**Background**
Small machine shops and toolrooms need to drill bolt circles, mill flats and cut arcs on an ordinary milling machine. They want a 200 mm rotary table, cranked by hand, that works with its axis upright or level. We expect to sell 1,500 a year at a middle price.

**Goals**
- Turn the platter against 60 Nm with no more than 50 N at the handwheel's rim.
- Make a full turn in under 2 minutes at 60 handwheel turns a minute.
- Let the user spin the platter freely by hand while centring work.
- Read angles to 10 seconds; lost motion at the platter 4 minutes at most.
- The cutter must not drive the handwheel. Locked with 100 N by hand, the platter holds 60 Nm.
- Carry 80 kg lying and 40 kg standing, with the work's centre of gravity 50 mm off the face.

**Constraints**
- Platter 200 mm across, with ISO 299 T-slots for M12 nuts (14 mm) and a central MT3 socket.
- Machine tables up to 350 mm wide, the platter's axis over the middle; 14 mm slots at 63 mm pitch, 14 mm locating keys, M12 to M16 bolts.
- Standing, the axis is 135 mm above the machine table, to match our tailstock. Lying, the height above it is 120 mm at most.
- Mass 32 kg at most. Our loose M8 grips must fit the handwheel.
- Chips and cutting oil all day; oiled by hand each shift.
- Our shop turns, mills on up to five axes, broaches, does cylindrical and surface grinding, and hobs spur and helical gears. Suppliers offer castings, forgings, sheet work, mouldings, heat treatment, plating and standard parts.

**Design reasoning**

**Ninety turns**

The platter has to move slowly, hold itself against the cutter and read to 10 seconds. A single-start worm does the first two, so the ratio comes first. At 60 turns a minute the 2-minute limit means fewer than 120 teeth. With 60 teeth a turn is 6 degrees, and 360 minute marks on a 74 mm dial stand only 0.65 mm apart. Ninety teeth give 4 degrees a turn, 90 seconds for the circle and 240 marks at 0.97 mm. A vernier with six spaces over 11 minutes then makes each space 10 seconds short of two marks.

Module 2 would put the wheel's pitch circle at 180 mm, which leaves almost no ring under a 200 mm platter to carry it. Module 1.5 gives a 135.2 mm pitch circle and a 140 mm wheel. With a worm of 25 mm pitch diameter the centres are 80.1 mm apart and the lead angle is 3.4 degrees. Its tangent, 0.06, is well under an oiled friction coefficient of 0.1, so the worm locks itself.

At 60 Nm the tooth force is 60 / 0.0676 = 890 N. Taking 35% efficiency at the teeth alone, the shaft needs 60 / 90 / 0.35 = 1.9 Nm.

**A handwheel that hangs over the edge**

The dials set the worm's height: 74 mm dials on an axis 37.5 mm above the back clear the machine table by 0.5 mm. A handwheel that also cleared it could be only 75 mm across and would need 1.9 / 0.0375 = 51 N. I choose 121 mm, which needs 31 N. It reaches 23 mm beyond the back and 5.6 mm below the sole (9.6 mm with the worm disengaged), so it must hang past the machine table's edge. The rim therefore starts 196 mm from the platter's axis; the edge of a 350 mm table is at 175 mm. On a bench the table has to sit on a block that isn't in the model; the buyer must say whether that will do.

**Carrying the platter**

A large rolling bearing would take the load, but at two thirds of a turn a minute it earns little, and the clamps need a solid face to pull against. The platter lies on a flat iron ring, 160 to 200 mm across, and a 48 mm spindle centres it in a honed bore 35 mm long, with 0.02 mm play. Lying, 800 N on that ring is under 0.1 MPa. Standing, 400 N acts 115 mm in front of the bore's middle, and tipping about the ring's lower edge pulls on the spindle with 400 x 115 / 100 = 460 N. An M30 x 1.5 nut on a bronze ring takes that easily and draws the platter home. A small socket screw pinches the nut's thread.

A taper socket bored straight into the iron platter would wear and bruise, so the spindle is a separate piece in case-hardening steel 20MnCr5, hardened and ground. The platter is 42 mm thick: 23 mm of T-slot and 19 mm below. On a 64 mm body this makes 106 mm.

The worm wheel must run true. Each 0.01 mm off centre swings the indexing by 2 x 0.01 / 67.6 radians, or 1 minute. Spindle and wheel therefore both sit on the platter in transition fits, and six M6 screws drive the wheel.

**Getting the worm out of mesh**

Worm and wheel overlap by up to 3.2 mm, so the worm must withdraw further than that. A slide would need guide faces and a gib. Instead the worm shaft runs in a round carrier, bored 4 mm off centre, which turns in a 37 mm bore in the body. From 30 degrees above level to 30 below, the worm drops 2 x 4 x sin 30 = 4 mm, which leaves about 0.8 mm over the teeth. A short lever does this; a pin in the retaining ring stops it at the bottom, and an adjustable screw under the carrier stops it at the right mesh. An M8 screw with a cross bar locks the carrier.

Supporting the worm at both ends would need a second eccentric bearing beyond the wheel. I let the worm overhang, so the whole unit draws out from one side. Bending where the 15 mm journal enters the carrier is (320 N x 34 mm + 890 N x 12.5 mm) / 330 mm³ = 67 MPa. Even tripled at the sharp shoulder that is 200 MPa, and the steel takes about 500 MPa in rotating bending. Needle thrust bearings at the carrier's ends take the worm's thrust, and the carrier's lip passes it to the body or the retaining ring. The body's bore for the carrier is blind, so it holds oil round the worm.

**Locking the platter**

Two blocks reach into a groove in the platter's rim and pull it onto the ring. At 85 mm from the bolt, 100 N gives 8.5 Nm, or about 4.25 kN in an M10 bolt. The lip gets 10 / 24.75 of that, 1.7 kN. With friction of 0.15 at the lip and at the ring, both near 93 mm radius, each clamp holds 48 Nm and the pair 96 Nm. But the ring is oiled, and at 0.1 the pair holds 64 Nm. Levers 20 mm shorter would hold only 49 Nm there, 11 Nm too little. The left lever swings near the handwheel and clears it by over 20 mm. The pull bends a lever's 6.1 mm neck with 100 x 80.5 / 22.6 = 356 MPa. Even doubled by the notch, that is under the 900 MPa at which tempered 42CrMo4 yields. The lip lies 0.5 mm below the T-slots' floor, so T-nuts near the rim pass over it as the platter turns.

**Making 1,500 a year**

Body, platter and handwheel are sand-cast iron, with draft and fillets where faces stay as cast. The body needs a core for the gear room and stock on its machined faces. The back has crossed keyways; a slotted lug takes one bolt, and a blind pocket in the sole takes a strap clamp when the table lies down. The foot's two slots accept bolts from 58 to 77 mm either side of the key, which covers the 63 mm pitch.

The worm wheel is ductile iron GJS-600 with a throat, so that its teeth bear along lines. Our hobbers cut only spur and helical gears, so the teeth are milled on five axes. That is slow, and this is the first piece I would send to a supplier who hobs with radial feed. The worm shaft is nitriding steel 31CrMoV9, turned, nitrided and ground on its journal. We have no thread grinder, so the flanks are cut true to the journal and polished.

Collars, nuts, vernier ring and retaining ring are turned from free-cutting steel; the levers, which bend at their necks, are 42CrMo4. The pointer is laser-cut stainless sheet. Bearings, key, pins, oilers, shims and standard screws are bought.

**Order of assembly**

The spindle goes into the platter and the wheel onto its spigot, and the wheel's run-out is checked there. The platter goes into the body, followed by thrust ring and nut. The worm unit is built on the bench and its end play taken out. It slides in turned by 60 degrees, so that the worm clears the wheel. Then come retaining ring, mesh stop, lock screw, switch collar, dials, handwheel, clamps and pointer.

**Against the brief**

- Platter 200 mm, T-slots 14 mm, MT3 socket, 14 mm keys, M12 to M16 bolts in 17 mm slots and M8 grips: met.
- Rim force: not yet shown to stay under 50 N. It is 31 N by calculation, or 35 N with the ring's friction under 80 kg. The overhung shaft also presses on its bore with 570 + 210 N, which at 0.1 adds 780 x 0.1 x 7.5 / 60.5 = 10 N. That makes 45 N on a guessed friction; the efficiency is to be tested. If it is too low, the carrier needs needle bushes.
- Full turn: met, 90 seconds.
- Free spinning: met for light work, with the worm 4 mm down (10 kg adds 0.1 x 100 x 0.09 / 0.1 = 9 N at the rim), but not met for heavy work. Under 80 kg the ring's friction still takes about 0.1 x 800 x 0.09 = 7 Nm, or 70 N at the platter's rim. Question to the buyer: must heavy work spin freely too, or will a bar clamped to it do? Pushed 200 mm from the axis, the bar takes 7 / 0.2 = 35 N. A rigid rolling bearing is no way out, because it would hold the platter off the ring, which gives half the clamps' hold. If a bar won't do, the body needs sprung balls that give way to the clamps, still to be sized.
- Reading: met, 10 seconds. This is not indexing accuracy, which depends on unground flanks and must be measured.
- Lost motion: I estimate 4.7 degrees at the handwheel, 3.1 minutes at the platter; to be tested.
- No driving back: met by the lead angle; to be tested under vibration.
- Locked torque: not shown yet, and to be tested before release. The clamps hold 96 Nm at a friction of 0.15, but the ring is oiled, and at 0.1 they hold 2 x 1.7 kN x 2 x 0.1 x 93 mm = 64 Nm. That is only 7% over on a guessed friction, so the clamps must still be shown to hold 60 Nm with the ring oiled. If they slip, the levers must grow; each 10 mm adds 7.5 Nm.
- Loads of 80 and 40 kg: met at the ring and nut, with under 0.1 MPa on the iron and 0.6 MPa on the bronze, which bear several.
- Machine table 350 mm wide: met, up to 390 mm.
- Axis height 135 mm: met. Lying height: met, 106 mm of 120.
- Mass: met, 28.8 kg of 32.
- Chips and oil: there are no seals; the platter covers the gear room and oil is added each shift. To be tested; if chips get in, the rim needs a seal.
- Price: not costed, so not shown; that must be done before release. The wheel's teeth are the main risk.

The model that follows has nothing to help heavy work round. I won't release it until the buyer has answered on that.

design.py (build123d, millimetres) builds the pieces and their assembly, and ends with product, the parts list, where each made piece names the folder of its shop programs. Its other words: bodies: what moves as one, the first standing still; joins: how the copies of a body hold; joints: a tree, each at 0 in the pose drawn; after: joints that move first; holds_by: the pair that keeps a setting, or hand, or load; stops: copies that meet at the end of a range; couples: gears, screws, belts and cables; order: each copy with the way it comes from, and how far; show: about six seconds of the product at work; stands: false if it is held, hung or bolted down; mounted: what a wall, door or bench holds; comes_out: pulls right out; carries: the load of its use; yearly: how many are made in a year; spec: the ratings, loads, sizes and flows of such a product; turn: leaves its place by turning; tolerances: datums, sizes and fits that matter, by piece. Part 1 of 2:

FILE: design.py
"""Horizontal/vertical rotary table, 200 mm, 90:1, standing on its foot."""
from math import asin, cos, degrees, hypot, pi, radians, sin, sqrt, tan

from build123d import *


# Main sizes. Heights (_Z) count from the back, stations (_S) from the platter's axis toward the handwheel.
TABLE_D, TABLE_Z, CENTRE_H, CROWN_H, WIDTH = 200, 106, 135, 242, 310
RUN, SLIP, PRESS, EDGE = 0.04, 0.02, 0.04, 0.5  # play off a running and a located shaft; oversize of a pressed one; usual chamfer
CLOSE = 0.02  # play off a ground journal in a honed or reamed bore
SNUG = 0.01  # oversize in the two transition fits that centre the wheel on the spindle
PITCH = {4: 0.7, 5: 0.8, 6: 1, 8: 1.25, 10: 1.5, 15: 1, 30: 1.5}
CLEAR = {4: 4.5, 6: 6.6, 10: 11}
SINK = {4: 7.5, 6: 11}
TICK_W, TICK_DEEP = 0.4, 0.25

# Worm gear: one right-hand start, 20 degrees, normal module
MODULE, TEETH, PRESSURE, BACKLASH, WORM_PD = 1.5, 90, 20, 0.02, 25
LEAD_ANGLE = asin(MODULE / WORM_PD)
LEAD, WHEEL_PD = pi * MODULE / cos(LEAD_ANGLE), TEETH * MODULE / cos(LEAD_ANGLE)
WORM_D, WORM_ROOT, THROAT_R, WHEEL_D = WORM_PD + 2 * MODULE, WORM_PD - 2.5 * MODULE, WORM_PD / 2 - MODULE, 140
CENTRES, WORM_Z = (WHEEL_PD + WORM_PD) / 2, 37.5  # the dials clear the back face
ECC, ECC_ANGLE = 4, 30  # the shaft's offset in the carrier
OFFSET, SWING = (ECC * cos(radians(ECC_ANGLE)), ECC * sin(radians(ECC_ANGLE))), 2 * ECC_ANGLE
CARRIER_Y, CARRIER_Z = -CENTRES - OFFSET[1], WORM_Z - OFFSET[0]

# Body
DRAFT, ROUND, SOFT, LUG_R, WAIST_R = 1, 3, 2, 9, 30
LEAN = tan(radians(DRAFT))
FACE_Z, BLOCK_Z, FLANGE_Z, BASE_W, BLOCK_H = 64, 63, 20, 200, 90
FOOT_Z, FOOT_H, SCOOP_R, SCOOP_H, FOOT_EDGE = 102, 20, 120, 10, 1.5
BOLT_SLOT, FOOT_SLOT_L, FOOT_SLOT_X, FOOT_SLOT_Z = 17, 36, 68, 83  # for M12 to M16 bolts
LUG_W, LUG_H, LUG_SLOT_H, SEAT_W, SEAT_Z = 87, 265, 254, 26, 27
BOSS_D, BOSS_S = 57, 120
CLAMP_ANGLES, CLAMP_R, CLAMP_W, PAD_R, PAD_Z = (159, 339), 111, 30, 123, 42
ROOM_D, ROOM_Z, HUB_D, HUB_Z = 160, 17, 76, 58  # gear room and bearing hub
REAR_D, REAR_Z = 62, 23
TROUGH_Y, TROUGH_Z, BORE_END_S = -56, 27, -22  # the blind carrier bore holds an oil bath round the worm, lying or standing
POCKET_W, POCKET_Z, POCKET_DEEP, RIB_W, RIB_H = 96, (11, 43), 18, 29, 4.5
KEYWAY_W, KEYWAY_DEEP, KEY_TAP, BACK_KEY_TAP = 14, 4, 8, 6  # for 14 mm locating keys; the holes in the back end short of the oil bath
UPPER_KEYWAY_H, LOWER_KEYWAY_H, CROSS_KEYWAY_H, CROSS_KEYWAY_X = 212, 69, 33, (-53, 27)
BACK_KEYS_H, SOLE_KEYS_Z = (52, 224), (10, 82)  # the front key's hole runs through into the scoop
LOCK_S, OILER_S, BODY_OILER, OILER, OILER_SEAT, OIL_WAY = 109, 87, 8, 6, 7.5, 5  # an oiler is as long as it is wide
STOP_OFFSET, STOP_FLAT, STOP_W, STOP_TAP = 12.5, 11, 8, 21  # mesh stop

# Platter; T-slots are ISO 299 size 14
TABLE_T, RIM_EDGE = TABLE_Z - FACE_Z, 1.5
SLOT_W, SLOT_HEAD_W, SLOT_HEAD_H, SLOT_DEEP, SLOT_END_R, SLOTS = 14, 24, 10, 23, 51, 4
RINGS_R, RING_DEEP = (37, 52, 67, 82), 1.2
GROOVE_D, SCALE_W, GROOVE_W, DEGREE_TICKS = 184, 13, 11, (4, 5, 6)
SKIRT_D, SPIGOT_D, SPIGOT_L, RECESS_D, RECESS_DEEP = 124, 94, 5, 84, 12
RIM_OILER_ANGLE, RIM_OILER_H, OIL_R, OIL_GROOVE = 45, 33, 86, 1
WHEEL_W, WHEEL_PCD, WHEEL_SCREWS, WHEEL_SINK, TABLE_TAP = 14, 110, 6, 7, 12
SKIRT_L = FACE_Z - WORM_Z - WHEEL_W / 2

# Spindle; its socket is MT3
SPINDLE_D, SPINDLE_Z, SPINDLE_M, TAIL_BORE = 48, 2, 30, 22
SPINDLE_L = TABLE_Z - EDGE - SPINDLE_Z
MT3_D, MT3_TAPER, MT3_L, MOUTH = 23.825, 0.0502, 84, 1.5
FLANGE_D, FLANGE_T, FLANGE_PCD, FLANGE_SCREWS, UNDERCUT, UNDERCUT_R = 78, 10, 64, 4, 3, 1
FLANGE_AT, JOURNAL_AT = FACE_Z + RECESS_DEEP - FLANGE_T - SPINDLE_Z, REAR_Z + EDGE - SPINDLE_Z
NOSE_OILER_R, NOSE_OILER_ANGLE, NOSE_OIL_L = 18.5, 10, 54
REAR_RING_D, REAR_RING_T = 59, 5
NUT_D, NUT_T, NUT_PCD, PIN_HOLE, PIN_DEEP, NUT_SINK, NUT_NOTCH = 55, 12, 45, 4.5, 9, 1, 8
SLIT_AT, SLIT_W, SLIT_X = 7.5, 1.5, -10  # the tongue springs far enough to take up the thread's play

# Worm shaft and carrier
SHAFT_D, WORM_L, NECK_D, COLLAR_D, COLLAR_S = 15, 36, 20, 27, (26, 30)
THRUST_D, THRUST_T = 28, 4  # AXK 1528 with two AS 1528 washers
CARRIER_D, CARRIER_S, LIP_D, LIP_T, NOSE_D, NOSE_S = 37, COLLAR_S[1] + THRUST_T, 40, 3, 28, 139
OIL_RING_D, OIL_RING_W, LOCK_SEAT_D = 34, 6, 36
SHAFT_NUT_D, SHAFT_NUT_FLATS, SHAFT_NUT_T, SHAFT_NUT_S = 27, 24, 10, NOSE_S + THRUST_T  # set to no end play
END_D, HAND_S, END_S, END_TAP, SUPPORT_D, SUPPORT_T = 12, 155, 203, 13, 18, 1.2
SHOULDER_S, NUT_SCREW_AT = HAND_S - SUPPORT_T, 6  # a hard DIN 988 support washer on the shoulder seats the handwheel
KEY_W, KEY_L, KEY_S, KEY_IN_SHAFT, KEY_IN_HUB = 4, 20, 170, 2.5, 1.8  # DIN 6885 A 4 x 4 x 20

# Rings, dials and handwheel
RETAINER_T = 10
RETAINER_PCD, RETAINER_SCREWS, RETAINER_SINK, RETAINER_TAP = 47, 4, 4.5, 9
RETAINER_GAP = 0.3  # cap screws draw the ring against jack screws until the carrier's lip has no float
PIN_D, PIN_L, PIN_OUT, PIN_R, PIN_ANGLE, TRACK_W, TRACK_SPARE = 4, 8, 3, 22.5, 45, 5, 12  # the OFF stop: a dowel in the ring, a track in the switch collar
SWITCH_D, SWITCH_S, SWITCH_T, SWITCH_SPIGOT, SWITCH_BORE = 52, BOSS_S + RETAINER_T + EDGE, 10, 44, 30
SWITCH_SCREW_ANGLES = (180, 270)
PEG_D, PEG_L, PEG_STUD = 9, 28, 9
DIAL_D, VERNIER_S, VERNIER_T, VERNIER_SCREW_ANGLE = 74, SWITCH_S + SWITCH_T, 12, 240
MINUTES, MINUTE_TICKS, VERNIER_TICKS = 360 * 60 // TEETH, (4.5, 6.5, 6.5), (4, 5.5)
DIAL_S, DIAL_L, DIAL_BAND, DIAL_WAIST_D, KNURL_W, DIAL_BORE = VERNIER_S + VERNIER_T + 0.2, 33, 17, 71, 8, 44
DIAL_SCREW_AT = (DIAL_BAND + DIAL_L - KNURL_W) / 2
KNURLS, KNURL_DEEP, KNURL_ANGLE = 150, 0.3, 30
HAND_D, HAND_L, HAND_RIM, HAND_HUB_D, HAND_HUB_L = 121, WIDTH - BASE_W / 2 - HAND_S, 14, 52, 37
HAND_SEAT_L, HAND_WEB_D = DIAL_S + DIAL_L - HAND_S, 82
DISH_D, DISH_DEEP, DISH_R, HAND_BOSS_D, HAND_BOSS_L, GRIP_PCD = 81, 11, 8, 25, 49, 98
WASHER_D, WASHER_TOP, WASHER_T, WASHER_RIM = 23, 14, 4.5, 2

# Carrier lock, clamps and pointer
KNOB_D, LOCK_HEAD, LOCK_STUD, BAR_D, BAR_L, BAR_AT = 16, 22, 14, 5, 40, 14
CLAMP_T, CLAMP_IN_R, CLAMP_LIP_R, HEEL_W, HEEL_H = 21, 101.5, GROOVE_D / 2 + EDGE, 4, 1  # the groove's floor keeps a loose block off the scale
CLAMP_LIP_TOP = TABLE_T - SLOT_DEEP - EDGE  # T-nuts pass over the lip
BOLT_HEAD, BOLT_STUD, BOLT_THREAD, LEVER_AT, LEVER_SEAT, LEVER_SPOT = 17.5, 38, 22, 8, 6, 11
SHIM_T = 0.5  # chosen at assembly to set where the lever comes tight, 24 degrees for each 0.1
LEVER_D, LEVER_NECK, LEVER_L, LEVER_CONE, LEVER_STUD = 13, 10.5, 86, 18, 9
POINTER_ANGLE, POINTER_Z, POINTER_L, POINTER_W, POINTER_T, POINTER_CORNER = 185.5, 46.5, 34, 19, 1, 2.5
TIP_W, TIP_L, NOTCH_D, POINTER_SLOT, POINTER_SCREW_ANGLE, POINTER_TAP = 6, 7.5, 3, (5.5, 11), 5.5, 9

CRANK_POSE, VERNIER_POSE, DIAL_POSE, NUT_POSE, LOCK_POSE, LEVER_POSES = 10, 25, 135, 135, -11, (199, 35)
TABLE_POSE = (270 + CRANK_POSE) / TEETH
AXIS_H = CENTRES + HAND_D / 2  # the handwheel reaches beyond sole and back, over the machine table's edge

UP = (Align.CENTER, Align.CENTER, Align.MIN)
DOWN = (Align.CENTER, Align.CENTER, Align.MAX)
CUT, FLIP = Mode.SUBTRACT, Rot(X=180)
SOLE = Plane((0, -CENTRE_H, 0), (1, 0, 0), (0, -1, 0))
BOSS = Plane((0, CARRIER_Y, CARRIER_Z), (0, 0, 1), (-1, 0, 0))


def polar(r, angle):
    return r * cos(radians(angle)), r * sin(radians(angle))


def circle_of(d, count):
    """Places on a bolt circle that straddles the X axis."""
    return [polar(d / 2, (k + 0.5) * 360 / count) for k in range(count)]


def radial(d, angle, z):
    """A place on a round face, with its Z pointing outward."""
    return Rot(Z=angle) * Pos(d / 2, 0, z) * Rot(Y=90)


def drum_d(z):
    return TABLE_D + 2 * (FACE_Z - z) * tan(radians(DRAFT))


def on_drum(angle):
    """A place on the body's drafted drum, so many degrees from the pointer's middle."""
    return radial(drum_d(POINTER_Z), POINTER_ANGLE + angle, POINTER_Z) * Rot(Y=-DRAFT)


def step(d, z0, z1, c0=0, c1=0):
    """One diameter of a turned outline, with its chamfers (negative in a bore)."""
    return [(d - 2 * c0, z0)] * bool(c0) + [(d, z0 + abs(c0)), (d, z1 - abs(c1))] + [(d - 2 * c1, z1)] * bool(c1)


def turned(outside, inside=None, mode=Mode.ADD):
    """Revolves what lies between two outlines of (diameter, z), both with z rising."""
    inside = inside or [(0, outside[0][1]), (0, outside[-1][1])]
    with BuildSketch(Plane.XZ) as section:
        Polygon([(d / 2, z) for d, z in outside + inside[::-1]], align=None)
    revolve(section.sketch, Axis.Z, mode=mode)


def drilled(d, depth):
    Cylinder(d / 2, depth, align=DOWN, mode=CUT)


def pilot_depth(m, depth):
    return depth + 3 * PITCH[m]


def tapped(m, depth):
    drilled(m, depth)
    drilled(m - PITCH[m], pilot_depth(m, depth))


def scale_marks(count, lengths):
    """(angle, length) of each tick: units, fives and tens."""
    return [(k * 360 / count, lengths[(k % 5 == 0) + (k % 10 == 0)]) for k in range(count)]


def tick_section(d, angle):
    """The engraver's vee, carried on above the face."""
    half = degrees(TICK_W / (d / 2))
    return [polar(d / 2 - TICK_DEEP, angle), polar(d / 2 + TICK_DEEP, angle - half), polar(d / 2 + TICK_DEEP, angle + half)]


def engrave(d, marks, z=0, way=1):
    for length in {length for _, length in marks}:
        with BuildSketch(Plane.XY.offset(z)) as vees:
            with Locations([Rot(Z=angle) for angle, own in marks if own == length]):
                Polygon(tick_section(d, 0), align=None)
        extrude(vees.sketch, way * length, mode=CUT)


DEGREE_MARKS, MINUTE_MARKS = scale_marks(360, DEGREE_TICKS), scale_marks(MINUTES, MINUTE_TICKS)
VERNIER_MARKS = [(k * 11 / 6 * 360 / MINUTES, VERNIER_TICKS[k % 3 == 0]) for k in range(-6, 7)]  # six spaces to 11 minutes


def pocket(proud=0):
    """The blind cored pocket in the sole, which takes a strap clamp when the table lies on its back."""
    low, high = POCKET_Z
    with BuildPart() as room:
        with BuildSketch(SOLE.offset(proud)) as outline:
            with Locations((0, (low + high) / 2)):
                Rectangle(POCKET_W, high - low)
            with Locations((0, low)):
                Rectangle(RIB_W, 2 * RIB_H, mode=CUT)
            fillet(outline.vertices().filter_by(lambda v: abs(v.X) > RIB_W), ROUND)
            fillet(outline.vertices().filter_by(lambda v: abs(v.X) < RIB_W), SOFT + 0.2)
        extrude(amount=-proud - POCKET_DEEP)
        fillet(room.edges().group_by(Axis.Y)[-1], SOFT)
    return room.part


def base_block(stock):
    """The block round the worm, and the scooped foot."""
    sole = -CENTRE_H - stock
    with BuildPart() as base:
        with BuildSketch():
            with Locations((0, -CENTRE_H)):
                RectangleRounded(BASE_W, 2 * BLOCK_H, 2 * ROUND)
        extrude(amount=BLOCK_Z, taper=DRAFT)
        with BuildSketch():
            with Locations((0, -CENTRE_H)):
                Rectangle(BASE_W, 2 * (FOOT_H + FOOT_Z * LEAN))
            with Locations((0, SCOOP_H + SCOOP_R - CENTRE_H)):
                Circle(SCOOP_R - FOOT_Z * LEAN, mode=CUT)
        extrude(amount=FOOT_Z, taper=DRAFT)
        split(bisect_by=Plane((0, sole, FOOT_Z + stock), z_dir=(0, 1, -LEAN * bool(stock))))
        front = lambda: base.edges().filter_by_position(Axis.Z, BLOCK_Z - 0.1, BLOCK_Z + 0.1)
        fillet(front().filter_by_position(Axis.Y, sole + 1, FOOT_H + ROUND - CENTRE_H), ROUND + 1)
        fillet(front().sort_by(Axis.Y)[-1], SOFT)
        chamfer(base.edges().group_by(Axis.Z)[-1].sort_by(Axis.Y)[1:], FOOT_EDGE)
        if stock:
            extrude(base.faces().sort_by(Axis.Z)[-1], stock)
    return base.part


def back_flange():
    """The round flange and its lug, with the raised seat for the bolt."""
    with BuildPart() as flange:
        with BuildSketch() as back:
            Circle(CROWN_H - CENTRE_H)
            Rectangle(LUG_W, LUG_H - CENTRE_H, align=UP[1:])
            Rectangle(BASE_W, CENTRE_H - FOOT_H, align=DOWN[1:])
            fillet(back.vertices().filter_by_position(Axis.Y, LUG_W / 2, LUG_H), LUG_R)
            fillet(back.vertices().filter_by_position(Axis.Y, CARRIER_Y + 1, -1), WAIST_R)
        extrude(amount=FLANGE_Z, taper=DRAFT)
        fillet(flange.edges().group_by(Axis.Z)[-1], SOFT)
        with BuildSketch(Plane.XY.offset(FLANGE_Z - ROUND)):
            with Locations((0, LUG_H - CENTRE_H)):
                SlotCenterToCenter(2 * (LUG_H - LUG_SLOT_H), SEAT_W, rotation=90)
            split(bisect_by=Plane.XZ.offset(CENTRE_H - LUG_H + EDGE))
        extrude(amount=SEAT_Z - FLANGE_Z + ROUND, taper=5 * DRAFT)
        fillet(flange.edges().group_by(Axis.Z)[-1], SOFT / 2)
        with BuildSketch(Plane.XY.offset(SEAT_Z)):
            with Locations((0, LUG_H - CENTRE_H)):
                SlotCenterToCenter(2 * (LUG_H - LUG_SLOT_H), BOLT_SLOT + 2 * SEAT_Z * LEAN, rotation=90)
        extrude(amount=-SEAT_Z, taper=DRAFT, mode=CUT)
        blend_into_drum(FLANGE_Z, FLANGE_Z + 2 * ROUND, (0, TABLE_D / 2, FLANGE_Z), ROUND)
    return flange.part


def blend_into_drum(low, high, near, radius):
    """Adds a stretch of the drum, a hair under its skin, and fillets the seam that passes near a point."""
    turned([(drum_d(z) - 0.1, z) for z in (low, high)])
    fillet(edges().sort_by_distance(near)[0], radius)


def clamp_pad(top):
    with BuildPart() as pad:
        with BuildSketch(Plane.XY.offset(PAD_Z)):
            with Locations((CLAMP_W / 2 - PAD_R, 0)):
                RectangleRounded(CLAMP_W, CLAMP_W, ROUND)
        extrude(amount=top + 1 - PAD_Z, taper=DRAFT)
        fillet(pad.edges().group_by(Axis.Z)[0], SOFT)
        blend_into_drum(PAD_Z - 2 * ROUND, top + 1, (-TABLE_D / 2, 0, PAD_Z), ROUND)
        Box(PAD_R, 1.5 * CLAMP_W, top, align=(Align.MAX, Align.CENTER, Align.MIN), mode=Mode.INTERSECT)
    return pad.part


def gear_room(stock):
    """The ring-shaped room round the hub; its floor rises under the worm to form the oil trough."""
    top, hub = FACE_Z + stock, HUB_Z + stock
    with BuildPart() as room:
        with BuildSketch(Plane.XZ):
            Polygon((HUB_D / 2, ROOM_Z), (ROOM_D / 2 - 2 * LEAN * (FACE_Z - ROOM_Z), ROOM_Z), (ROOM_D / 2 + 2 * LEAN * stock, top),
                    (0, top), (0, hub), (HUB_D / 2 - 2 * LEAN * (hub - ROOM_Z), hub), align=None)
        revolve(axis=Axis.Z)
        with BuildSketch():
            with Locations((0, TROUGH_Y)):
                Rectangle(ROOM_D, ROOM_D / 2, align=DOWN[1:])
        extrude(amount=TROUGH_Z, taper=2 * DRAFT, mode=CUT)
        fillet(room.edges().filter_by_position(Axis.Z, ROOM_Z - 1, TROUGH_Z + 1), ROUND)
    return room.part


def body_casting(stock=0):
    """The body as cast, with stock on the faces that are machined. Z is the platter's axis, Y is up."""
    top = FACE_Z + stock
    with BuildPart() as casting:
        add(base_block(stock))
        with BuildSketch(BOSS.offset(OILER_S)):
            Circle(BOSS_D / 2)
            with Locations((-CARRIER_Z, 0)):
                Trapezoid(BOSS_D / cos(radians(DRAFT)) + 2 * CARRIER_Z * LEAN, CARRIER_Z + BOSS_D / 2 * sin(radians(DRAFT)), 90 - DRAFT, rotation=-90, align=UP[1:])
        extrude(amount=BOSS_S)
        split(bisect_by=Plane((-BOSS_S - stock, 0, CARRIER_Z), z_dir=(1, 0, -LEAN * bool(stock))))
        fillet(casting.edges().sort_by_distance((-BASE_W / 2, CARRIER_Y - BOSS_D / 2, CARRIER_Z / 2))[0], SOFT)
        turned([(drum_d(z), z) for z in (0, top + ROUND)])
        fillet(casting.edges().sort_by_distance((0, -TABLE_D / 2, BLOCK_Z))[0], ROUND)
        turned(step(TABLE_D + 4 * ROUND, top, top + 2 * ROUND), mode=CUT)
        add(back_flange())
        with Locations([Rot(Z=angle - 180) for angle in CLAMP_ANGLES]):
            add(clamp_pad(top))
        add(gear_room(stock), mode=CUT)
        if stock:
            extrude(casting.faces().sort_by(Axis.Z)[0], stock)
    return casting.part


BACK_KEYWAYS = [((0, LUG_H - CENTRE_H), (0, UPPER_KEYWAY_H - CENTRE_H)), ((0, -CENTRE_H - KEYWAY_W), (0, LOWER_KEYWAY_H - CENTRE_H)),
                tuple((x, CROSS_KEYWAY_H - CENTRE_H) for x in CROSS_KEYWAY_X)]
BODY_BORE = step(REAR_D, 0, REAR_Z) + step(SPINDLE_D, REAR_Z, HUB_Z, 0, -EDGE)
RETAINER_HOLES, JACK_HOLES = (circle_of(RETAINER_PCD, 2 * RETAINER_SCREWS)[k::2] for k in (0, 1))  # turned clear of the lock screw and the mesh stop
STOP_MOUTH = CENTRE_H + CARRIER_Y - BOSS_D / 2 - EDGE


def make_body():
    with BuildPart() as body:
        add(body_casting())
        add(pocket(), mode=CUT)
        turned(BODY_BORE, mode=CUT)
        with BuildSketch(Plane.XZ):  # oil groove in the ring face
            with Locations((OIL_R, FACE_Z)):
                RegularPolygon(OIL_GROOVE, 4)
        revolve(axis=Axis.Z, mode=CUT)
        with BuildSketch():
            for a, b in BACK_KEYWAYS:
                SlotCenterPoint((Vector(a) + Vector(b)) / 2, b, KEYWAY_W)
        extrude(amount=KEYWAY_DEEP, mode=CUT)
        with Locations([Pos(0, h - CENTRE_H, KEYWAY_DEEP) * FLIP for h in BACK_KEYS_H]):
            tapped(5, BACK_KEY_TAP)
        with Locations(SOLE):
            Box(KEYWAY_W, 2 * FOOT_Z, KEYWAY_DEEP, align=DOWN, mode=CUT)
            with Locations([(0, z, -KEYWAY_DEEP) for z in SOLE_KEYS_Z]):
                tapped(5, KEY_TAP)
            with Locations((-LOCK_S, CARRIER_Z - STOP_OFFSET, -STOP_MOUTH)):
                tapped(6, STOP_TAP)
        with BuildSketch(SOLE):
            with Locations((-FOOT_SLOT_X, FOOT_SLOT_Z), (FOOT_SLOT_X, FOOT_SLOT_Z)):
                SlotOverall(FOOT_SLOT_L, BOLT_SLOT)
        extrude(amount=-FOOT_H - ROUND, mode=CUT)
        with Locations(BOSS.offset(BOSS_S)):
            drilled(CARRIER_D, BOSS_S - BORE_END_S)
            Cone(CARRIER_D / 2, CARRIER_D / 2 + EDGE, EDGE, align=DOWN, mode=CUT)
            with Locations(RETAINER_HOLES):
                tapped(4, RETAINER_TAP)
        with Locations([(*polar(CLAMP_R, angle), FACE_Z) for angle in CLAMP_ANGLES]):
            drilled(10, FACE_Z - PAD_Z)
        with Locations((-LOCK_S, CARRIER_Y, BLOCK_Z)):
            drilled(8, BLOCK_Z - CARRIER_Z)
        with Locations((-OILER_S, CARRIER_Y, BLOCK_Z)):
            drilled(BODY_OILER, BODY_OILER + EDGE)
            with Locations((0, 0, -BODY_OILER - EDGE)):  # the drill's point stops the oiler
                Cone(0, BODY_OILER / 2, 0.3 * BODY_OILER, align=DOWN, mode=CUT)
            drilled(OIL_WAY, BLOCK_Z - CARRIER_Z)
        with Locations(on_drum(-POINTER_SCREW_ANGLE), on_drum(POINTER_SCREW_ANGLE)):
            tapped(4, POINTER_TAP)
    return body.part


PLATTER_BACK = step(SPIGOT_D + SNUG, -SKIRT_L - SPIGOT_L, -SKIRT_L, EDGE) + step(SKIRT_D, -SKIRT_L, 0, EDGE)
PLATTER_BORE = step(RECESS_D, -SKIRT_L - SPIGOT_L, RECESS_DEEP, -EDGE) + step(SPINDLE_D, RECESS_DEEP, TABLE_T, -1, -RIM_EDGE)
PLATTER_TAPS = ([Pos(*at, RECESS_DEEP) * FLIP for at in circle_of(FLANGE_PCD, FLANGE_SCREWS)]
                + [Pos(*at, -SKIRT_L) * FLIP for at in circle_of(WHEEL_PCD, WHEEL_SCREWS)])


def make_platter():
    r, floor = TABLE_D / 2, TABLE_T - SLOT_DEEP
    with BuildPart() as platter:
        turned(PLATTER_BACK + step(TABLE_D, 0, SCALE_W) + step(GROOVE_D, SCALE_W, SCALE_W + GROOVE_W) + step(TABLE_D, SCALE_W + GROOVE_W, TABLE_T, 0, RIM_EDGE), PLATTER_BORE)
        with BuildSketch(Plane.XZ):
            with Locations([(ring, TABLE_T) for ring in RINGS_R]):
                RegularPolygon(RING_DEEP, 4)
        revolve(axis=Axis.Z, mode=CUT)
        for width, z, height, taper in (SLOT_W, floor, SLOT_DEEP, 0), (SLOT_HEAD_W, floor, SLOT_HEAD_H, 0), (SLOT_W + 2 * RIM_EDGE, TABLE_T, -2 * RIM_EDGE, 45):
            with BuildSketch(Plane.XY.offset(z)):
                with PolarLocations(r, SLOTS):
                    SlotCenterToCenter(2 * (r - SLOT_END_R), width)
            extrude(amount=height, taper=taper, mode=CUT)
        with Locations(PLATTER_TAPS):
            tapped(6, TABLE_TAP)
        with Locations(radial(TABLE_D, RIM_OILER_ANGLE, RIM_OILER_H)):
            drilled(OILER, OILER_SEAT)
            drilled(OIL_WAY, r - OIL_R + OIL_WAY)
        with Locations((*polar(OIL_R, RIM_OILER_ANGLE), RIM_OILER_H)):  # oil way to the ring face
            drilled(OIL_WAY, RIM_OILER_H)
        engrave(TABLE_D, DEGREE_MARKS)
    return platter.part


def flank_point(depth, z, side):
    """A point that the worm's flank generates in a tooth gap centred on X: z from the wheel's middle, depth 0 at the rim and 1 at the root."""
    r = (1 - depth) * hypot(CENTRES - WHEEL_D / 2 - 0.1, z) + depth * (WORM_PD - WORM_ROOT / 2)
    reach = sqrt(r**2 - z**2)
    along = side * (LEAD - worm_gap(2 * r) + BACKLASH) / 2 + LEAD * asin(z / r) / (2 * pi)
    slope = side * tan(radians(PRESSURE)) * reach / r + LEAD * z / (2 * pi * r**2)
    touch = (reach - WORM_PD / 2) / slope  # here the flank's normal meets the pitch line
    return Vector(CENTRES - reach, touch).rotate(Axis.Z, degrees(2 * (along - touch) / WHEEL_PD))


WHEEL = step(WHEEL_D, 0, WHEEL_W, EDGE, EDGE), step(SPIGOT_D, 0, WHEEL_W, -EDGE, -1)


def make_worm_wheel():
    """Throated: the teeth wrap round the worm and bear on it along a line."""
    with BuildPart() as gap:
        for z in (k * (WHEEL_W + 1) / 6 for k in range(-3, 4)):
            flanks = [[flank_point(depth, z, side) for depth in (0, 0.5, 1)] for side in (-1, 1)]
            with BuildSketch(Plane.XY.offset(WHEEL_W / 2 + z)):
                with BuildLine():
                    for flank, end in zip(flanks, (0, -1)):
                        ThreePointArc(flank)
                        Line(flanks[0][end], flanks[1][end])
                make_face()
        loft()
    with BuildPart() as wheel:
        turned(*WHEEL)
        with Locations((0, 0, WHEEL_W / 2)):
            Torus(CENTRES, THROAT_R, mode=CUT)
        with PolarLocations(0, TEETH, 180 / TEETH):
            add(gap.part, mode=CUT)
        with Locations([Pos(at) * FLIP for at in circle_of(WHEEL_PCD, WHEEL_SCREWS)]):
            CounterBoreHole(CLEAR[6] / 2, SINK[6] / 2, WHEEL_SINK)
    return wheel.part


def relief(m):
    """Diameter and width of the groove that a thread ends in."""
    return m - 1.5 * PITCH[m], 2 * PITCH[m]


def grooved(grooves):
    """Cuts (floor diameter, top diameter, from, to) grooves."""
    for floor, top, z0, z1 in grooves:
        turned(step(top, z0, z1), step(floor, z0, z1), CUT)


def stud_relief(m, z=0):
    """The groove of a thread that ends under a shoulder at z."""
    return relief(m)[0], m, z - relief(m)[1], z


def undercut(floor, z):
    """Cuts a groove with round corners, centred on z."""
    with BuildSketch(Plane.XZ) as section:
        with Locations((floor / 2 + 2 * UNDERCUT_R, z)):
            RectangleRounded(4 * UNDERCUT_R, UNDERCUT, UNDERCUT_R)
    revolve(section.sketch, Axis.Z, mode=CUT)


def socket_d(depth):
    return MT3_D - MT3_TAPER * depth


SPINDLE = (step(SPINDLE_M, 0, JOURNAL_AT, 1) + step(SPINDLE_D - CLOSE, JOURNAL_AT, FLANGE_AT, 1) + step(FLANGE_D, FLANGE_AT, FLANGE_AT + FLANGE_T, EDGE, EDGE)
           + step(SPINDLE_D + SNUG, FLANGE_AT + FLANGE_T, SPINDLE_L, 0, EDGE),
           step(TAIL_BORE, 0, SPINDLE_L - MT3_L, -EDGE) + [(socket_d(MT3_L), SPINDLE_L - MT3_L), (socket_d(MOUTH), SPINDLE_L - MOUTH), (MT3_D + 2 * MOUTH, SPINDLE_L)])
SPINDLE_NECKS = [(SPINDLE_D - 2 * UNDERCUT_R, z) for z in (FLANGE_AT - UNDERCUT / 2, FLANGE_AT + FLANGE_T + UNDERCUT / 2)]  # for the grinding wheel


def make_spindle():
    with BuildPart() as spindle:
        turned(*SPINDLE)
        grooved([stud_relief(SPINDLE_M, JOURNAL_AT)])
        for neck in SPINDLE_NECKS:
            undercut(*neck)
        with Locations(circle_of(FLANGE_PCD, FLANGE_SCREWS)):
            Hole(CLEAR[6] / 2)
        with Locations((*polar(NOSE_OILER_R, NOSE_OILER_ANGLE), SPINDLE_L)):
            drilled(OILER, OILER_SEAT)
            drilled(OIL_WAY, NOSE_OIL_L)
        with Locations(radial(SPINDLE_D, NOSE_OILER_ANGLE, SPINDLE_L - NOSE_OIL_L + 2)):  # oil way to the journal
            drilled(3, SPINDLE_D / 2 - NOSE_OILER_R)
    return spindle.part


def ring(d, bore, length):
    return step(d, 0, length, EDGE, EDGE), step(bore, 0, length, -EDGE, -EDGE)


REAR_RING = ring(REAR_RING_D, SPINDLE_M + 0.2, REAR_RING_T)


def make_rear_ring():
    with BuildPart() as rear_ring:
        turned(*REAR_RING)
    return rear_ring.part


def make_spindle_nut():
    with BuildPart() as nut:
        turned(step(NUT_D, 0, NUT_T, EDGE, EDGE), step(SPINDLE_M, 0, NUT_T))
        with Locations((SLIT_X + NUT_D / 2, 0, SLIT_AT)):
            Box(NUT_D, NUT_D, SLIT_W, align=UP, mode=CUT)
        with Locations((0, NUT_PCD / 2, NUT_T), (0, -NUT_PCD / 2, NUT_T)):
            drilled(PIN_HOLE, PIN_DEEP)
        with Locations((NUT_PCD / 2, 0, NUT_T)):
            drilled(4, NUT_T)
            drilled(CLEAR[4], NUT_T - SLIT_AT)
        with BuildSketch(Plane.XY.offset(NUT_T)):
            SlotCenterPoint((NUT_D / 2, 0), (NUT_PCD / 2, 0), NUT_NOTCH)
        extrude(amount=-NUT_SINK, mode=CUT)
    return nut.part


def worm_gap(d):
    """Width of the worm's groove at a diameter."""
    return LEAD / 2 + (d - WORM_PD) * tan(radians(PRESSURE))


WORM_END = step(WORM_D, -WORM_L / 2, WORM_L / 2, 3) + step(NECK_D, WORM_L / 2, COLLAR_S[0]) + step(COLLAR_D, *COLLAR_S)
SHAFT_END = step(SHAFT_D - CLOSE, COLLAR_S[1], SHAFT_NUT_S) + step(SHAFT_D, SHAFT_NUT_S, SHOULDER_S, 0, EDGE) + step(END_D - SLIP, SHOULDER_S, END_S, 0, EDGE)
SHAFT_RELIEF = stud_relief(SHAFT_D, SHAFT_NUT_S + relief(SHAFT_D)[1])  # beyond the journal, which guides all four thrust washers


def make_worm_shaft():
    """The flanks are cut true to the journal, nitrided and polished, in place of thread grinding"""
    with BuildPart() as groove:
        with BuildSketch(Plane.XZ):
            Polygon([(d / 2, side * worm_gap(d) / 2) for d, side in ((WORM_ROOT, -1), (WORM_D + 1, -1), (WORM_D + 1, 1), (WORM_ROOT, 1))], align=None)
        sweep(path=Edge.make_helix(LEAD, LEAD, WORM_PD / 2), is_frenet=True)
    with BuildPart() as shaft:
        turned(WORM_END + SHAFT_END)
        grooved([SHAFT_RELIEF])
        for turn in range(-5, 4):
            with Locations((0, 0, (turn + 0.5) * LEAD)):
                add(groove.part, mode=CUT)
        with BuildSketch(radial(END_D, 0, KEY_S)):
            SlotOverall(KEY_L, KEY_W)
        extrude(amount=-KEY_IN_SHAFT, mode=CUT)
        with Locations((0, 0, END_S)):
            tapped(6, END_TAP)
    return shaft.part


CARRIER = step(CARRIER_D - RUN, CARRIER_S, BOSS_S, EDGE) + step(LIP_D, BOSS_S, BOSS_S + LIP_T) + step(CARRIER_D - 0.2, BOSS_S + LIP_T, SWITCH_S)
CARRIER_GROOVES = [(OIL_RING_D, CARRIER_D, OILER_S - OIL_RING_W / 2, OILER_S + OIL_RING_W / 2),
                   (LOCK_SEAT_D, CARRIER_D, LOCK_S - STOP_W / 2, LOCK_S + STOP_W / 2),  # the lock screw bears below the running face
                   (CARRIER_D - 1, CARRIER_D, BOSS_S - 2, BOSS_S)]


def make_carrier():
    with BuildPart() as carrier:
        turned(CARRIER)
        grooved(CARRIER_GROOVES)
        with Locations((*OFFSET, SWITCH_S)):
            Cylinder((NOSE_D - RUN) / 2, NOSE_S - SWITCH_S, align=UP)
            Hole(SHAFT_D / 2)
        with Locations((0, -STOP_FLAT - CARRIER_D / 2, LOCK_S)):  # the flat that meets the mesh stop
            Box(CARRIER_D, CARRIER_D, STOP_W, mode=CUT)
        with Locations(radial(CARRIER_D, ECC_ANGLE, OILER_S)):
            drilled(OIL_WAY, CARRIER_D / 2 - ECC)
        with BuildSketch(Plane.YZ.offset(OIL_RING_D / 2)):  # oil channel to the worm's bath
            SlotCenterPoint((0, CARRIER_S), (0, OILER_S), OIL_WAY)
        extrude(amount=OIL_WAY, mode=CUT)
    return carrier.part


def make_shaft_nut():
    with BuildPart() as nut:
        turned(step(SHAFT_NUT_D, 0, SHAFT_NUT_T, EDGE, EDGE), step(SHAFT_D, 0, SHAFT_NUT_T, -EDGE))
        Box(2 * SHAFT_NUT_D, SHAFT_NUT_FLATS, SHAFT_NUT_T, align=UP, mode=Mode.INTERSECT)
        with Locations(radial(SHAFT_NUT_D, 0, NUT_SCREW_AT)):
            drilled(4, SHAFT_NUT_D / 2)
    return nut.part


PIN_SEAT = PIN_D - SLIP, PIN_L - PIN_OUT + EDGE
RETAINER = step(BOSS_D, RETAINER_GAP, RETAINER_T, EDGE, EDGE), step(LIP_D + EDGE, RETAINER_GAP, LIP_T) + step(CARRIER_D, LIP_T, RETAINER_T, -EDGE, -EDGE)


def make_retaining_ring():
    with BuildPart() as retainer:
        turned(*RETAINER)
        with Locations([(*at, RETAINER_T) for at in RETAINER_HOLES]):
            CounterBoreHole(CLEAR[4] / 2, SINK[4] / 2, RETAINER_SINK)
        with Locations(JACK_HOLES):
            Hole(4 / 2)
        with Locations((*polar(PIN_R, PIN_ANGLE), RETAINER_T)):
            drilled(*PIN_SEAT)
    return retainer.part


SWITCH_L = SWITCH_T + VERNIER_T - EDGE
SWITCH = (step(SWITCH_D, 0, SWITCH_T, EDGE, EDGE) + step(SWITCH_SPIGOT - RUN, SWITCH_T, SWITCH_L, 0, EDGE),
          step(NOSE_D, 0, NOSE_S - SWITCH_S, -EDGE) + step(SWITCH_BORE, NOSE_S - SWITCH_S, SWITCH_L, 0, -EDGE))
SWITCH_HOLES_AT = 5
TRACK = [Vector(polar(PIN_R, PIN_ANGLE + turn)) - Vector(OFFSET) for turn in (-TRACK_SPARE, SWING - degrees((TRACK_W - PIN_D) / 2 / PIN_R))]


def make_switch_collar():
    with BuildPart() as collar:
        turned(*SWITCH)
        with Locations([radial(SWITCH_D, angle, SWITCH_HOLES_AT) for angle in SWITCH_SCREW_ANGLES]):
            drilled(5, SWITCH_D / 2)
        with Locations(radial(SWITCH_D, 0, SWITCH_HOLES_AT)):
            drilled(6, SWITCH_D / 2)
        with BuildSketch():
            with BuildLine(mode=Mode.PRIVATE):
                arc = RadiusArc(*TRACK, -PIN_R)
            SlotArc(arc, TRACK_W)
        extrude(amount=PIN_OUT, mode=CUT)
    return collar.part


def lever_neck(m):
    """A lever bends most at its thread's relief, so that is an undercut."""
    return relief(m)[0], -UNDERCUT / 2


PEG = step(6, -PEG_STUD, 0, 0.8) + step(PEG_D, 0, PEG_L, 0, 1)


def make_switch_lever():
    with BuildPart() as lever:
        turned(PEG)
        undercut(*lever_neck(6))
    return lever.part


VERNIER = step(DIAL_D, 0, VERNIER_T, EDGE), step(SWITCH_SPIGOT, 0, VERNIER_T, -EDGE, -EDGE)


def make_vernier_ring():
    with BuildPart() as vernier:
        turned(*VERNIER)
        with Locations(radial(DIAL_D, VERNIER_SCREW_ANGLE, VERNIER_T / 2)):
            drilled(5, DIAL_D / 2)
        engrave(DIAL_D, VERNIER_MARKS, VERNIER_T, -1)
    return vernier.part


DIAL = (step(DIAL_D, 0, DIAL_BAND) + step(DIAL_WAIST_D, DIAL_BAND, DIAL_L - KNURL_W) + step(DIAL_D, DIAL_L - KNURL_W, DIAL_L, 0, 1),
        step(DIAL_BORE, 0, DIAL_L, -EDGE, -EDGE))


def make_minute_collar():
    with BuildPart() as dial:
        turned(*DIAL)
        with Locations(radial(DIAL_WAIST_D, 0, DIAL_SCREW_AT)):
            drilled(5, DIAL_D / 2)
        engrave(DIAL_D, MINUTE_MARKS)
        for hand in -1, 1:  # diamond knurl
            with PolarLocations(DIAL_D / 2, KNURLS), Locations(Pos(Z=DIAL_L - KNURL_W / 2) * Rot(X=hand * KNURL_ANGLE)):
                Box(sqrt(2) * KNURL_DEEP, sqrt(2) * KNURL_DEEP, 1.5 * KNURL_W, rotation=(0, 0, 45), mode=CUT)
    return dial.part


HAND = (step(DIAL_BORE - RUN, 0, HAND_SEAT_L, EDGE) + step(HAND_HUB_D, HAND_SEAT_L, HAND_HUB_L, EDGE) + [(HAND_WEB_D, HAND_L - HAND_RIM)]
        + step(HAND_D, HAND_L - HAND_RIM, HAND_L, 1, 1))


def dish(stock=0):
    """The cast hollow in the handwheel's face, round its boss."""
    floor, lean = HAND_L - DISH_DEEP, tan(radians(10))
    with BuildPart() as hollow:
        with BuildSketch(Plane.XZ) as section:
            Polygon((0, HAND_BOSS_L + stock), (HAND_BOSS_D / 2 - stock * lean, HAND_BOSS_L + stock), (HAND_BOSS_D / 2 + (HAND_BOSS_L - floor) * lean, floor),
                    (DISH_D / 2 - DISH_DEEP * lean, floor), (DISH_D / 2 + stock * lean, HAND_L + stock), (0, HAND_L + stock), align=None)
            inner, outer = section.vertices().group_by(Axis.Y)[0].sort_by(Axis.X)
            fillet(outer, DISH_R)
            fillet(section.vertices().sort_by_distance(inner)[0], ROUND - 1)
        revolve(axis=Axis.Z)
    return hollow.part


def make_handwheel():
    with BuildPart() as wheel:
        turned(HAND, step(END_D, 0, HAND_L, -EDGE))
        add(dish(), mode=CUT)
        Box(END_D / 2 + KEY_IN_HUB, KEY_W, HAND_L, align=(Align.MIN, Align.CENTER, Align.MIN), mode=CUT)
        with PolarLocations(GRIP_PCD / 2, 2):  # M8 for the grips
            Hole(8 / 2)
    return wheel.part


WASHER = step(WASHER_D, 0, WASHER_RIM) + [(WASHER_TOP, WASHER_T)], step(CLEAR[6], 0, WASHER_T)


def make_washer():
    with BuildPart() as washer:
        turned(*WASHER)
    return washer.part


LOCK = step(8, -LOCK_STUD, 0, 1) + step(KNOB_D, 0, LOCK_HEAD, EDGE, 1)


def make_lock_screw():
    with BuildPart() as screw:
        turned(LOCK)
        grooved([stud_relief(8)])
        with Locations(radial(KNOB_D, 0, BAR_AT)):
            drilled(BAR_D, KNOB_D)
    return screw.part


def make_cross_bar():
    """ISO 8742; the three ridges on its middle third are drawn as a swelling"""
    with BuildPart() as bar:
        turned(step(BAR_D, 0, BAR_L, EDGE, EDGE))
        turned(step(BAR_D + PRESS, BAR_L / 3, 2 * BAR_L / 3))
    return bar.part


def make_clamp_block():
    """X points away from the platter; the origin is on the bolt's axis, level with the heel."""
    lip, inner, outer = CLAMP_LIP_R - CLAMP_R, CLAMP_IN_R - CLAMP_R, PAD_R - CLAMP_R
    with BuildPart() as block:
        with BuildSketch(Plane.XZ):
            Polygon((outer, 0), (outer, CLAMP_T), (inner, CLAMP_T), (inner, CLAMP_LIP_TOP), (lip, CLAMP_LIP_TOP),
                    (lip, SCALE_W), (inner, SCALE_W), (inner, HEEL_H), (outer - HEEL_W, HEEL_H), (outer - HEEL_W, 0), align=None)
        extrude(amount=CLAMP_W / 2, both=True)
        Hole(CLEAR[10] / 2)
    return block.part


BOLT = step(10, -BOLT_STUD, 0, 1) + step(KNOB_D, 0, BOLT_HEAD, EDGE, EDGE)


def make_clamp_bolt():
    with BuildPart() as bolt:
        turned(BOLT)
        with Locations(radial(KNOB_D, 0, LEVER_AT)):
            drilled(LEVER_SPOT, KNOB_D / 2 - LEVER_SEAT)
            drilled(8, KNOB_D)
    return bolt.part


LEVER = step(8, -LEVER_STUD, 0, 1) + [(LEVER_NECK, 0)] + step(LEVER_D, LEVER_CONE, LEVER_L, 0, 0.8)


def make_clamp_lever():
    with BuildPart() as lever:
        turned(LEVER)
        undercut(*lever_neck(8))
    return lever.part


POINTER_R = drum_d(POINTER_Z - POINTER_W / 2) / 2


def pointer_blank():
    edge = -POINTER_W / 2
    with BuildSketch() as blank:
        Rectangle(POINTER_W, POINTER_L)
        chamfer(blank.vertices(), POINTER_CORNER)
        Polygon((edge, -TIP_W / 2), (edge, TIP_W / 2), (edge - TIP_L, 0), align=None)
        with Locations([(edge, side * (TIP_W + NOTCH_D) / 2) for side in (-1, 1)]):
            Circle(NOTCH_D / 2, mode=CUT)
        with Locations([(0, side * sum(POINTER_SLOT) / 2) for side in (-1, 1)]):
            SlotCenterToCenter(POINTER_SLOT[1] - POINTER_SLOT[0], CLEAR[4], rotation=90, mode=CUT)
    return blank.sketch


def make_pointer():
    """Rolled to the drum, which it touches along X; the tip points to -X."""
    with BuildPart() as pointer:
        extrude(pointer_blank(), POINTER_W, both=True)
        with BuildSketch(Plane.YZ):
            with Locations((0, -POINTER_R)):
                Circle(POINTER_R + POINTER_T)
                Circle(POINTER_R, mode=CUT)
        extrude(amount=POINTER_L, both=True, mode=Mode.INTERSECT)
    return pointer.part


def hex_socket(across, z, depth):
    with BuildSketch(Plane.XY.offset(z)) as socket:
        RegularPolygon(across / 2, 6, major_radius=False)
    extrude(socket.sketch, -depth, mode=CUT)


def make_cap_screw(m, length):
    """ISO 4762."""
    head, across = {4: (7, 3), 6: (10, 5)}[m]
    with BuildPart() as screw:
        turned(step(m, -length, 0, m / 10) + step(head, 0, m, 0, head / 20))
        hex_socket(across, m, 0.55 * m)
    return screw.part


def make_set_screw(m, length):
    """ISO 4026."""
    with BuildPart() as screw:
        turned(step(m, -length, 0, m / 10))
        hex_socket(m / 2, 0, 0.4 * length)
    return screw.part


def make_tipped_screw(m, length):
    """Its brass tip spares the thread that it bears on; drawn as one piece"""
    with BuildPart() as screw:
        add(make_set_screw(m, length - 1))
        turned(step(m - 1.5, -length, 1 - length))
    return screw.part


def make_ball(d):
    with BuildPart() as ball:
        Sphere(d / 2)
    return ball.part


def make_dowel():
    """ISO 2338."""
    with BuildPart() as dowel:
        turned(step(PIN_D, 0, PIN_L, 0.3, 0.3))
    return dowel.part

def make_oiler(d):
    """Press-in ball oiler for an H7 seat: a thin brass shell, drawn without its spring"""
    with BuildPart() as oiler:
        turned(step(d + PRESS, -d, 0, EDGE), step(0.75 * d, -d, -d / 6) + step(0.4 * d, -d / 6, 0))
        with Locations((0, 0, -0.3 * d)):
            Sphere(d / 4)
    return oiler.part


def make_flat_ring(d, bore, thickness):
    """A shim, or the outside of a thrust bearing."""
    with BuildPart() as flat_ring:
        turned(step(d, 0, thickness), step(bore, 0, thickness))
    return flat_ring.part


def make_key():
    with BuildPart() as key:
        with BuildSketch():
            SlotOverall(KEY_L, KEY_W)
        extrude(amount=KEY_W)
    return key.part


if __name__ == "__main__":
    frame = Pos(Z=AXIS_H) * Rot(X=90)
    table = frame * Rot(Z=TABLE_POSE)
    rear_nut = frame * Pos(Z=REAR_Z - REAR_RING_T) * Rot(Y=180) * Rot(Z=NUT_POSE)
    boss = frame * BOSS.location
    shaft = boss * Pos(OFFSET)
    crank = shaft * Rot(Z=CRANK_POSE)
    switch, vernier, dial = (shaft * Pos(Z=s) * Rot(Z=angle) for s, angle in ((SWITCH_S, 0), (VERNIER_S, VERNIER_POSE), (DIAL_S, DIAL_POSE)))
    stop = boss * Pos(-STOP_OFFSET, -STOP_FLAT, LOCK_S) * Rot(X=90)
    lock = frame * Pos(-LOCK_S, CARRIER_Y, CARRIER_Z + LOCK_SEAT_D / 2 + LOCK_STUD) * Rot(Z=LOCK_POSE)
    blocks = [frame * Rot(Z=angle) * Pos(CLAMP_R, 0, FACE_Z) for angle in CLAMP_ANGLES]
    bolts = [block * Pos(Z=CLAMP_T + SHIM_T) * Rot(Z=pose - angle) for block, pose, angle in zip(blocks, LEVER_POSES, CLAMP_ANGLES)]
    block, bolt, lever, oiler = make_clamp_block(), make_clamp_bolt(), make_clamp_lever(), make_oiler(OILER)
    thrust, shim = make_flat_ring(THRUST_D, SHAFT_D, THRUST_T), make_flat_ring(KNOB_D, 10.1, SHIM_T)
    m6x20, m6x16, m4x12, m4x8 = make_cap_screw(6, 20), make_cap_screw(6, 16), make_cap_screw(4, 12), make_cap_screw(4, 8)
    m5x12, jack = make_set_screw(5, 12), make_set_screw(4, 8)
    ball_at = 8 + (2**2 - 1.5**2) ** 0.5  # the ball lies in the stop screw's socket
    assembly = Compound(children=[
        frame * make_body(),  # Body-1
        table * Pos(Z=FACE_Z) * make_platter(),  # Platter-1
        table * Pos(Z=FACE_Z - SKIRT_L - WHEEL_W) * make_worm_wheel(),  # Worm wheel-1
        table * Pos(Z=SPINDLE_Z) * make_spindle(),  # Spindle-1
        *[table * Pos(*at, SPINDLE_Z + FLANGE_AT) * FLIP * m6x20 for at in circle_of(FLANGE_PCD, FLANGE_SCREWS)],  # Spindle screw
        *[table * Pos(*at, FACE_Z - SKIRT_L - WHEEL_W + WHEEL_SINK) * FLIP * m6x16 for at in circle_of(WHEEL_PCD, WHEEL_SCREWS)],  # Wheel screw
        table * Pos(*polar(NOSE_OILER_R, NOSE_OILER_ANGLE), SPINDLE_Z + SPINDLE_L) * oiler,  # Oiler-1
        table * radial(TABLE_D - 0.2, RIM_OILER_ANGLE, FACE_Z + RIM_OILER_H) * oiler,  # Oiler-2
        table * Pos(Z=REAR_Z - REAR_RING_T) * make_rear_ring(),  # Rear ring-1
        rear_nut * make_spindle_nut(),  # Spindle nut-1
        rear_nut * Pos(NUT_PCD / 2, 0, NUT_T - NUT_SINK) * make_cap_screw(4, 10),  # Pinch screw-1
        boss * make_carrier(),  # Carrier-1
        crank * make_worm_shaft(),  # Worm shaft-1
        *[crank * Pos(Z=s) * thrust for s in (COLLAR_S[1], SHAFT_NUT_S - THRUST_T)],  # Thrust bearing
        crank * Pos(Z=SHAFT_NUT_S) * make_shaft_nut(),  # Shaft nut-1
        crank * radial(SHAFT_D, 0, SHAFT_NUT_S + NUT_SCREW_AT) * Pos(Z=6) * make_tipped_screw(4, 6),  # Nut set screw-1
        boss * Pos(Z=BOSS_S) * make_retaining_ring(),  # Retaining ring-1
        *[boss * Pos(*at, BOSS_S + RETAINER_T - RETAINER_SINK) * m4x12 for at in RETAINER_HOLES],  # Ring screw
        *[boss * Pos(*at, BOSS_S + 8) * jack for at in JACK_HOLES],  # Jack screw
        boss * Pos(*polar(PIN_R, PIN_ANGLE), BOSS_S + RETAINER_T + PIN_OUT - PIN_L) * make_dowel(),  # Stop pin-1
        stop * Pos(Z=8) * make_set_screw(6, 8),  # Mesh stop screw-1
        stop * Pos(Z=ball_at) * make_ball(4),  # Stop ball-1
        stop * Pos(Z=ball_at + 2 + 6) * make_set_screw(6, 6),  # Stop lock screw-1
        switch * make_switch_collar(),  # Switch collar-1
        switch * radial(SWITCH_D, 0, SWITCH_HOLES_AT) * make_switch_lever(),  # Switch lever-1
        *[switch * radial(NOSE_D - RUN, angle, SWITCH_HOLES_AT) * Pos(Z=12) * m5x12 for angle in SWITCH_SCREW_ANGLES],  # Set screw
        vernier * make_vernier_ring(),  # Vernier ring-1
        vernier * radial(SWITCH_SPIGOT - RUN, VERNIER_SCREW_ANGLE, VERNIER_T / 2) * Pos(Z=12) * m5x12,  # Set screw-3
        dial * make_minute_collar(),  # Minute collar-1
        dial * radial(DIAL_BORE - RUN, 0, DIAL_SCREW_AT) * Pos(Z=12) * m5x12,  # Set screw-4
        crank * radial(END_D - 2 * KEY_IN_SHAFT, 0, KEY_S) * make_key(),  # Key-1
        crank * Pos(Z=SHOULDER_S) * make_flat_ring(SUPPORT_D, END_D + 0.1, SUPPORT_T),  # Support washer-1
        crank * Pos(Z=HAND_S) * make_handwheel(),  # Handwheel-1
        crank * Pos(Z=HAND_S + HAND_BOSS_L) * make_washer(),  # Handwheel washer-1
        crank * Pos(Z=HAND_S + HAND_BOSS_L + WASHER_T) * m6x16,  # Handwheel screw-1
        lock * make_lock_screw(),  # Lock screw-1
        lock * radial(-BAR_L, 0, BAR_AT) * make_cross_bar(),  # Cross bar-1
        frame * Pos(-OILER_S, CARRIER_Y, BLOCK_Z) * make_oiler(BODY_OILER),  # Body oiler-1
        *[place * block for place in blocks],  # Clamp block
        *[place * Pos(Z=CLAMP_T) * shim for place in blocks],  # Clamp shim
        *[place * bolt for place in bolts],  # Clamp bolt
        *[place * radial(2 * LEVER_SEAT, 0, LEVER_AT) * lever for place in bolts],  # Clamp lever
        frame * on_drum(0) * make_pointer(),  # Pointer-1
        *[frame * on_drum(side * POINTER_SCREW_ANGLE) * Pos(Z=POINTER_T) * m4x8 for side in (-1, 1)],  # Pointer screw
    ])


def made(folder, material, finish, *threads):
    return {"folder": folder, "material": material, "finish": finish, "threads": list(threads)}


def thread(male, m, start, end):
    return {"male": male, "d": m, "pitch": PITCH[m], "from": start, "to": end}


def seat(d, z, size):
    return {"at": [d / 2, 0, z], "size": size}


def copies(name, count):
    return [f"{name}-{k + 1}" for k in range(count)]


def put(names, way, travel):
    return {"put": [names] if isinstance(names, str) else names, "from": way, "travel": travel}


def on_table(r, angle, z):
    x, up = polar(r, angle)
    return [x, -z, AXIS_H + up]


def from_table(angle):
    """Outward from the platter's axis."""
    return [cos(radians(angle)), 0, sin(radians(angle))]


def from_shaft(angle):
    """Outward from the worm shaft."""
    return [0, -cos(radians(angle)), sin(radians(angle))]


IRON, STEEL, TOUGH, SATIN, BLACK = "cast iron", "free-cutting steel 11SMnPb30", "alloy steel 42CrMo4", "satin chrome", "blackened steel"
FRONT, BACK, LEFT, RIGHT, BELOW = [0, -1, 0], [0, 1, 0], [-1, 0, 0], [1, 0, 0], [0, 0, -1]
CARRIER_AXIS = [-LOCK_S, -CARRIER_Z, AXIS_H + CARRIER_Y]
SHAFT_AXIS = [-LOCK_S, -WORM_Z, AXIS_H - CENTRES]
UNCLAMPED = {"left clamp": 45, "right clamp": 45}
LEVER_ON_RIM = 180 - degrees(asin((TABLE_D + LEVER_D + RUN) / 2 / CLAMP_R))
LEVER_SWINGS = [round((LEVER_ON_RIM + angle - pose) % 360, 1) for angle, pose in zip(CLAMP_ANGLES, LEVER_POSES)]

product = {
    "name": "Horizontal/vertical rotary table, 200 mm",
    "yearly": 1500,
    "pieces": {
        # The body's machined faces are left bare
        "Body": made("body", IRON, "black paint", thread(False, 8, [-LOCK_S, CARRIER_Y, BLOCK_Z], [-LOCK_S, CARRIER_Y, CARRIER_Z + CARRIER_D / 2]),
                     *[thread(False, 10, [*polar(CLAMP_R, angle), FACE_Z], [*polar(CLAMP_R, angle), PAD_Z]) for angle in CLAMP_ANGLES]),
        "Platter": made("platter", IRON, "ground steel"),  # bright iron, ground on the face and turned elsewhere
        "Worm wheel": made("worm_wheel", "ductile iron GJS-600", "cast iron"),
        "Spindle": made("spindle", "case-hardening steel 20MnCr5", "ground steel", thread(True, SPINDLE_M, [0, 0, 0], [0, 0, JOURNAL_AT])),
        "Rear ring": made("rear_ring", "bronze CuSn12", "bronze"),
        "Spindle nut": made("spindle_nut", STEEL, BLACK, thread(False, SPINDLE_M, [0, 0, 0], [0, 0, NUT_T])),
        "Carrier": made("carrier", IRON, "cast iron"),
        "Worm shaft": made("worm_shaft", "nitriding steel 31CrMoV9", "steel", thread(True, SHAFT_D, [0, 0, SHAFT_NUT_S], [0, 0, SHOULDER_S])),
        "Shaft nut": made("shaft_nut", STEEL, BLACK, thread(False, SHAFT_D, [0, 0, 0], [0, 0, SHAFT_NUT_T])),
        "Retaining ring": made("retaining_ring", STEEL, SATIN),
        "Switch collar": made("switch_collar", STEEL, SATIN, thread(False, 6, [SWITCH_D / 2, 0, SWITCH_HOLES_AT], [NOSE_D / 2, 0, SWITCH_HOLES_AT])),
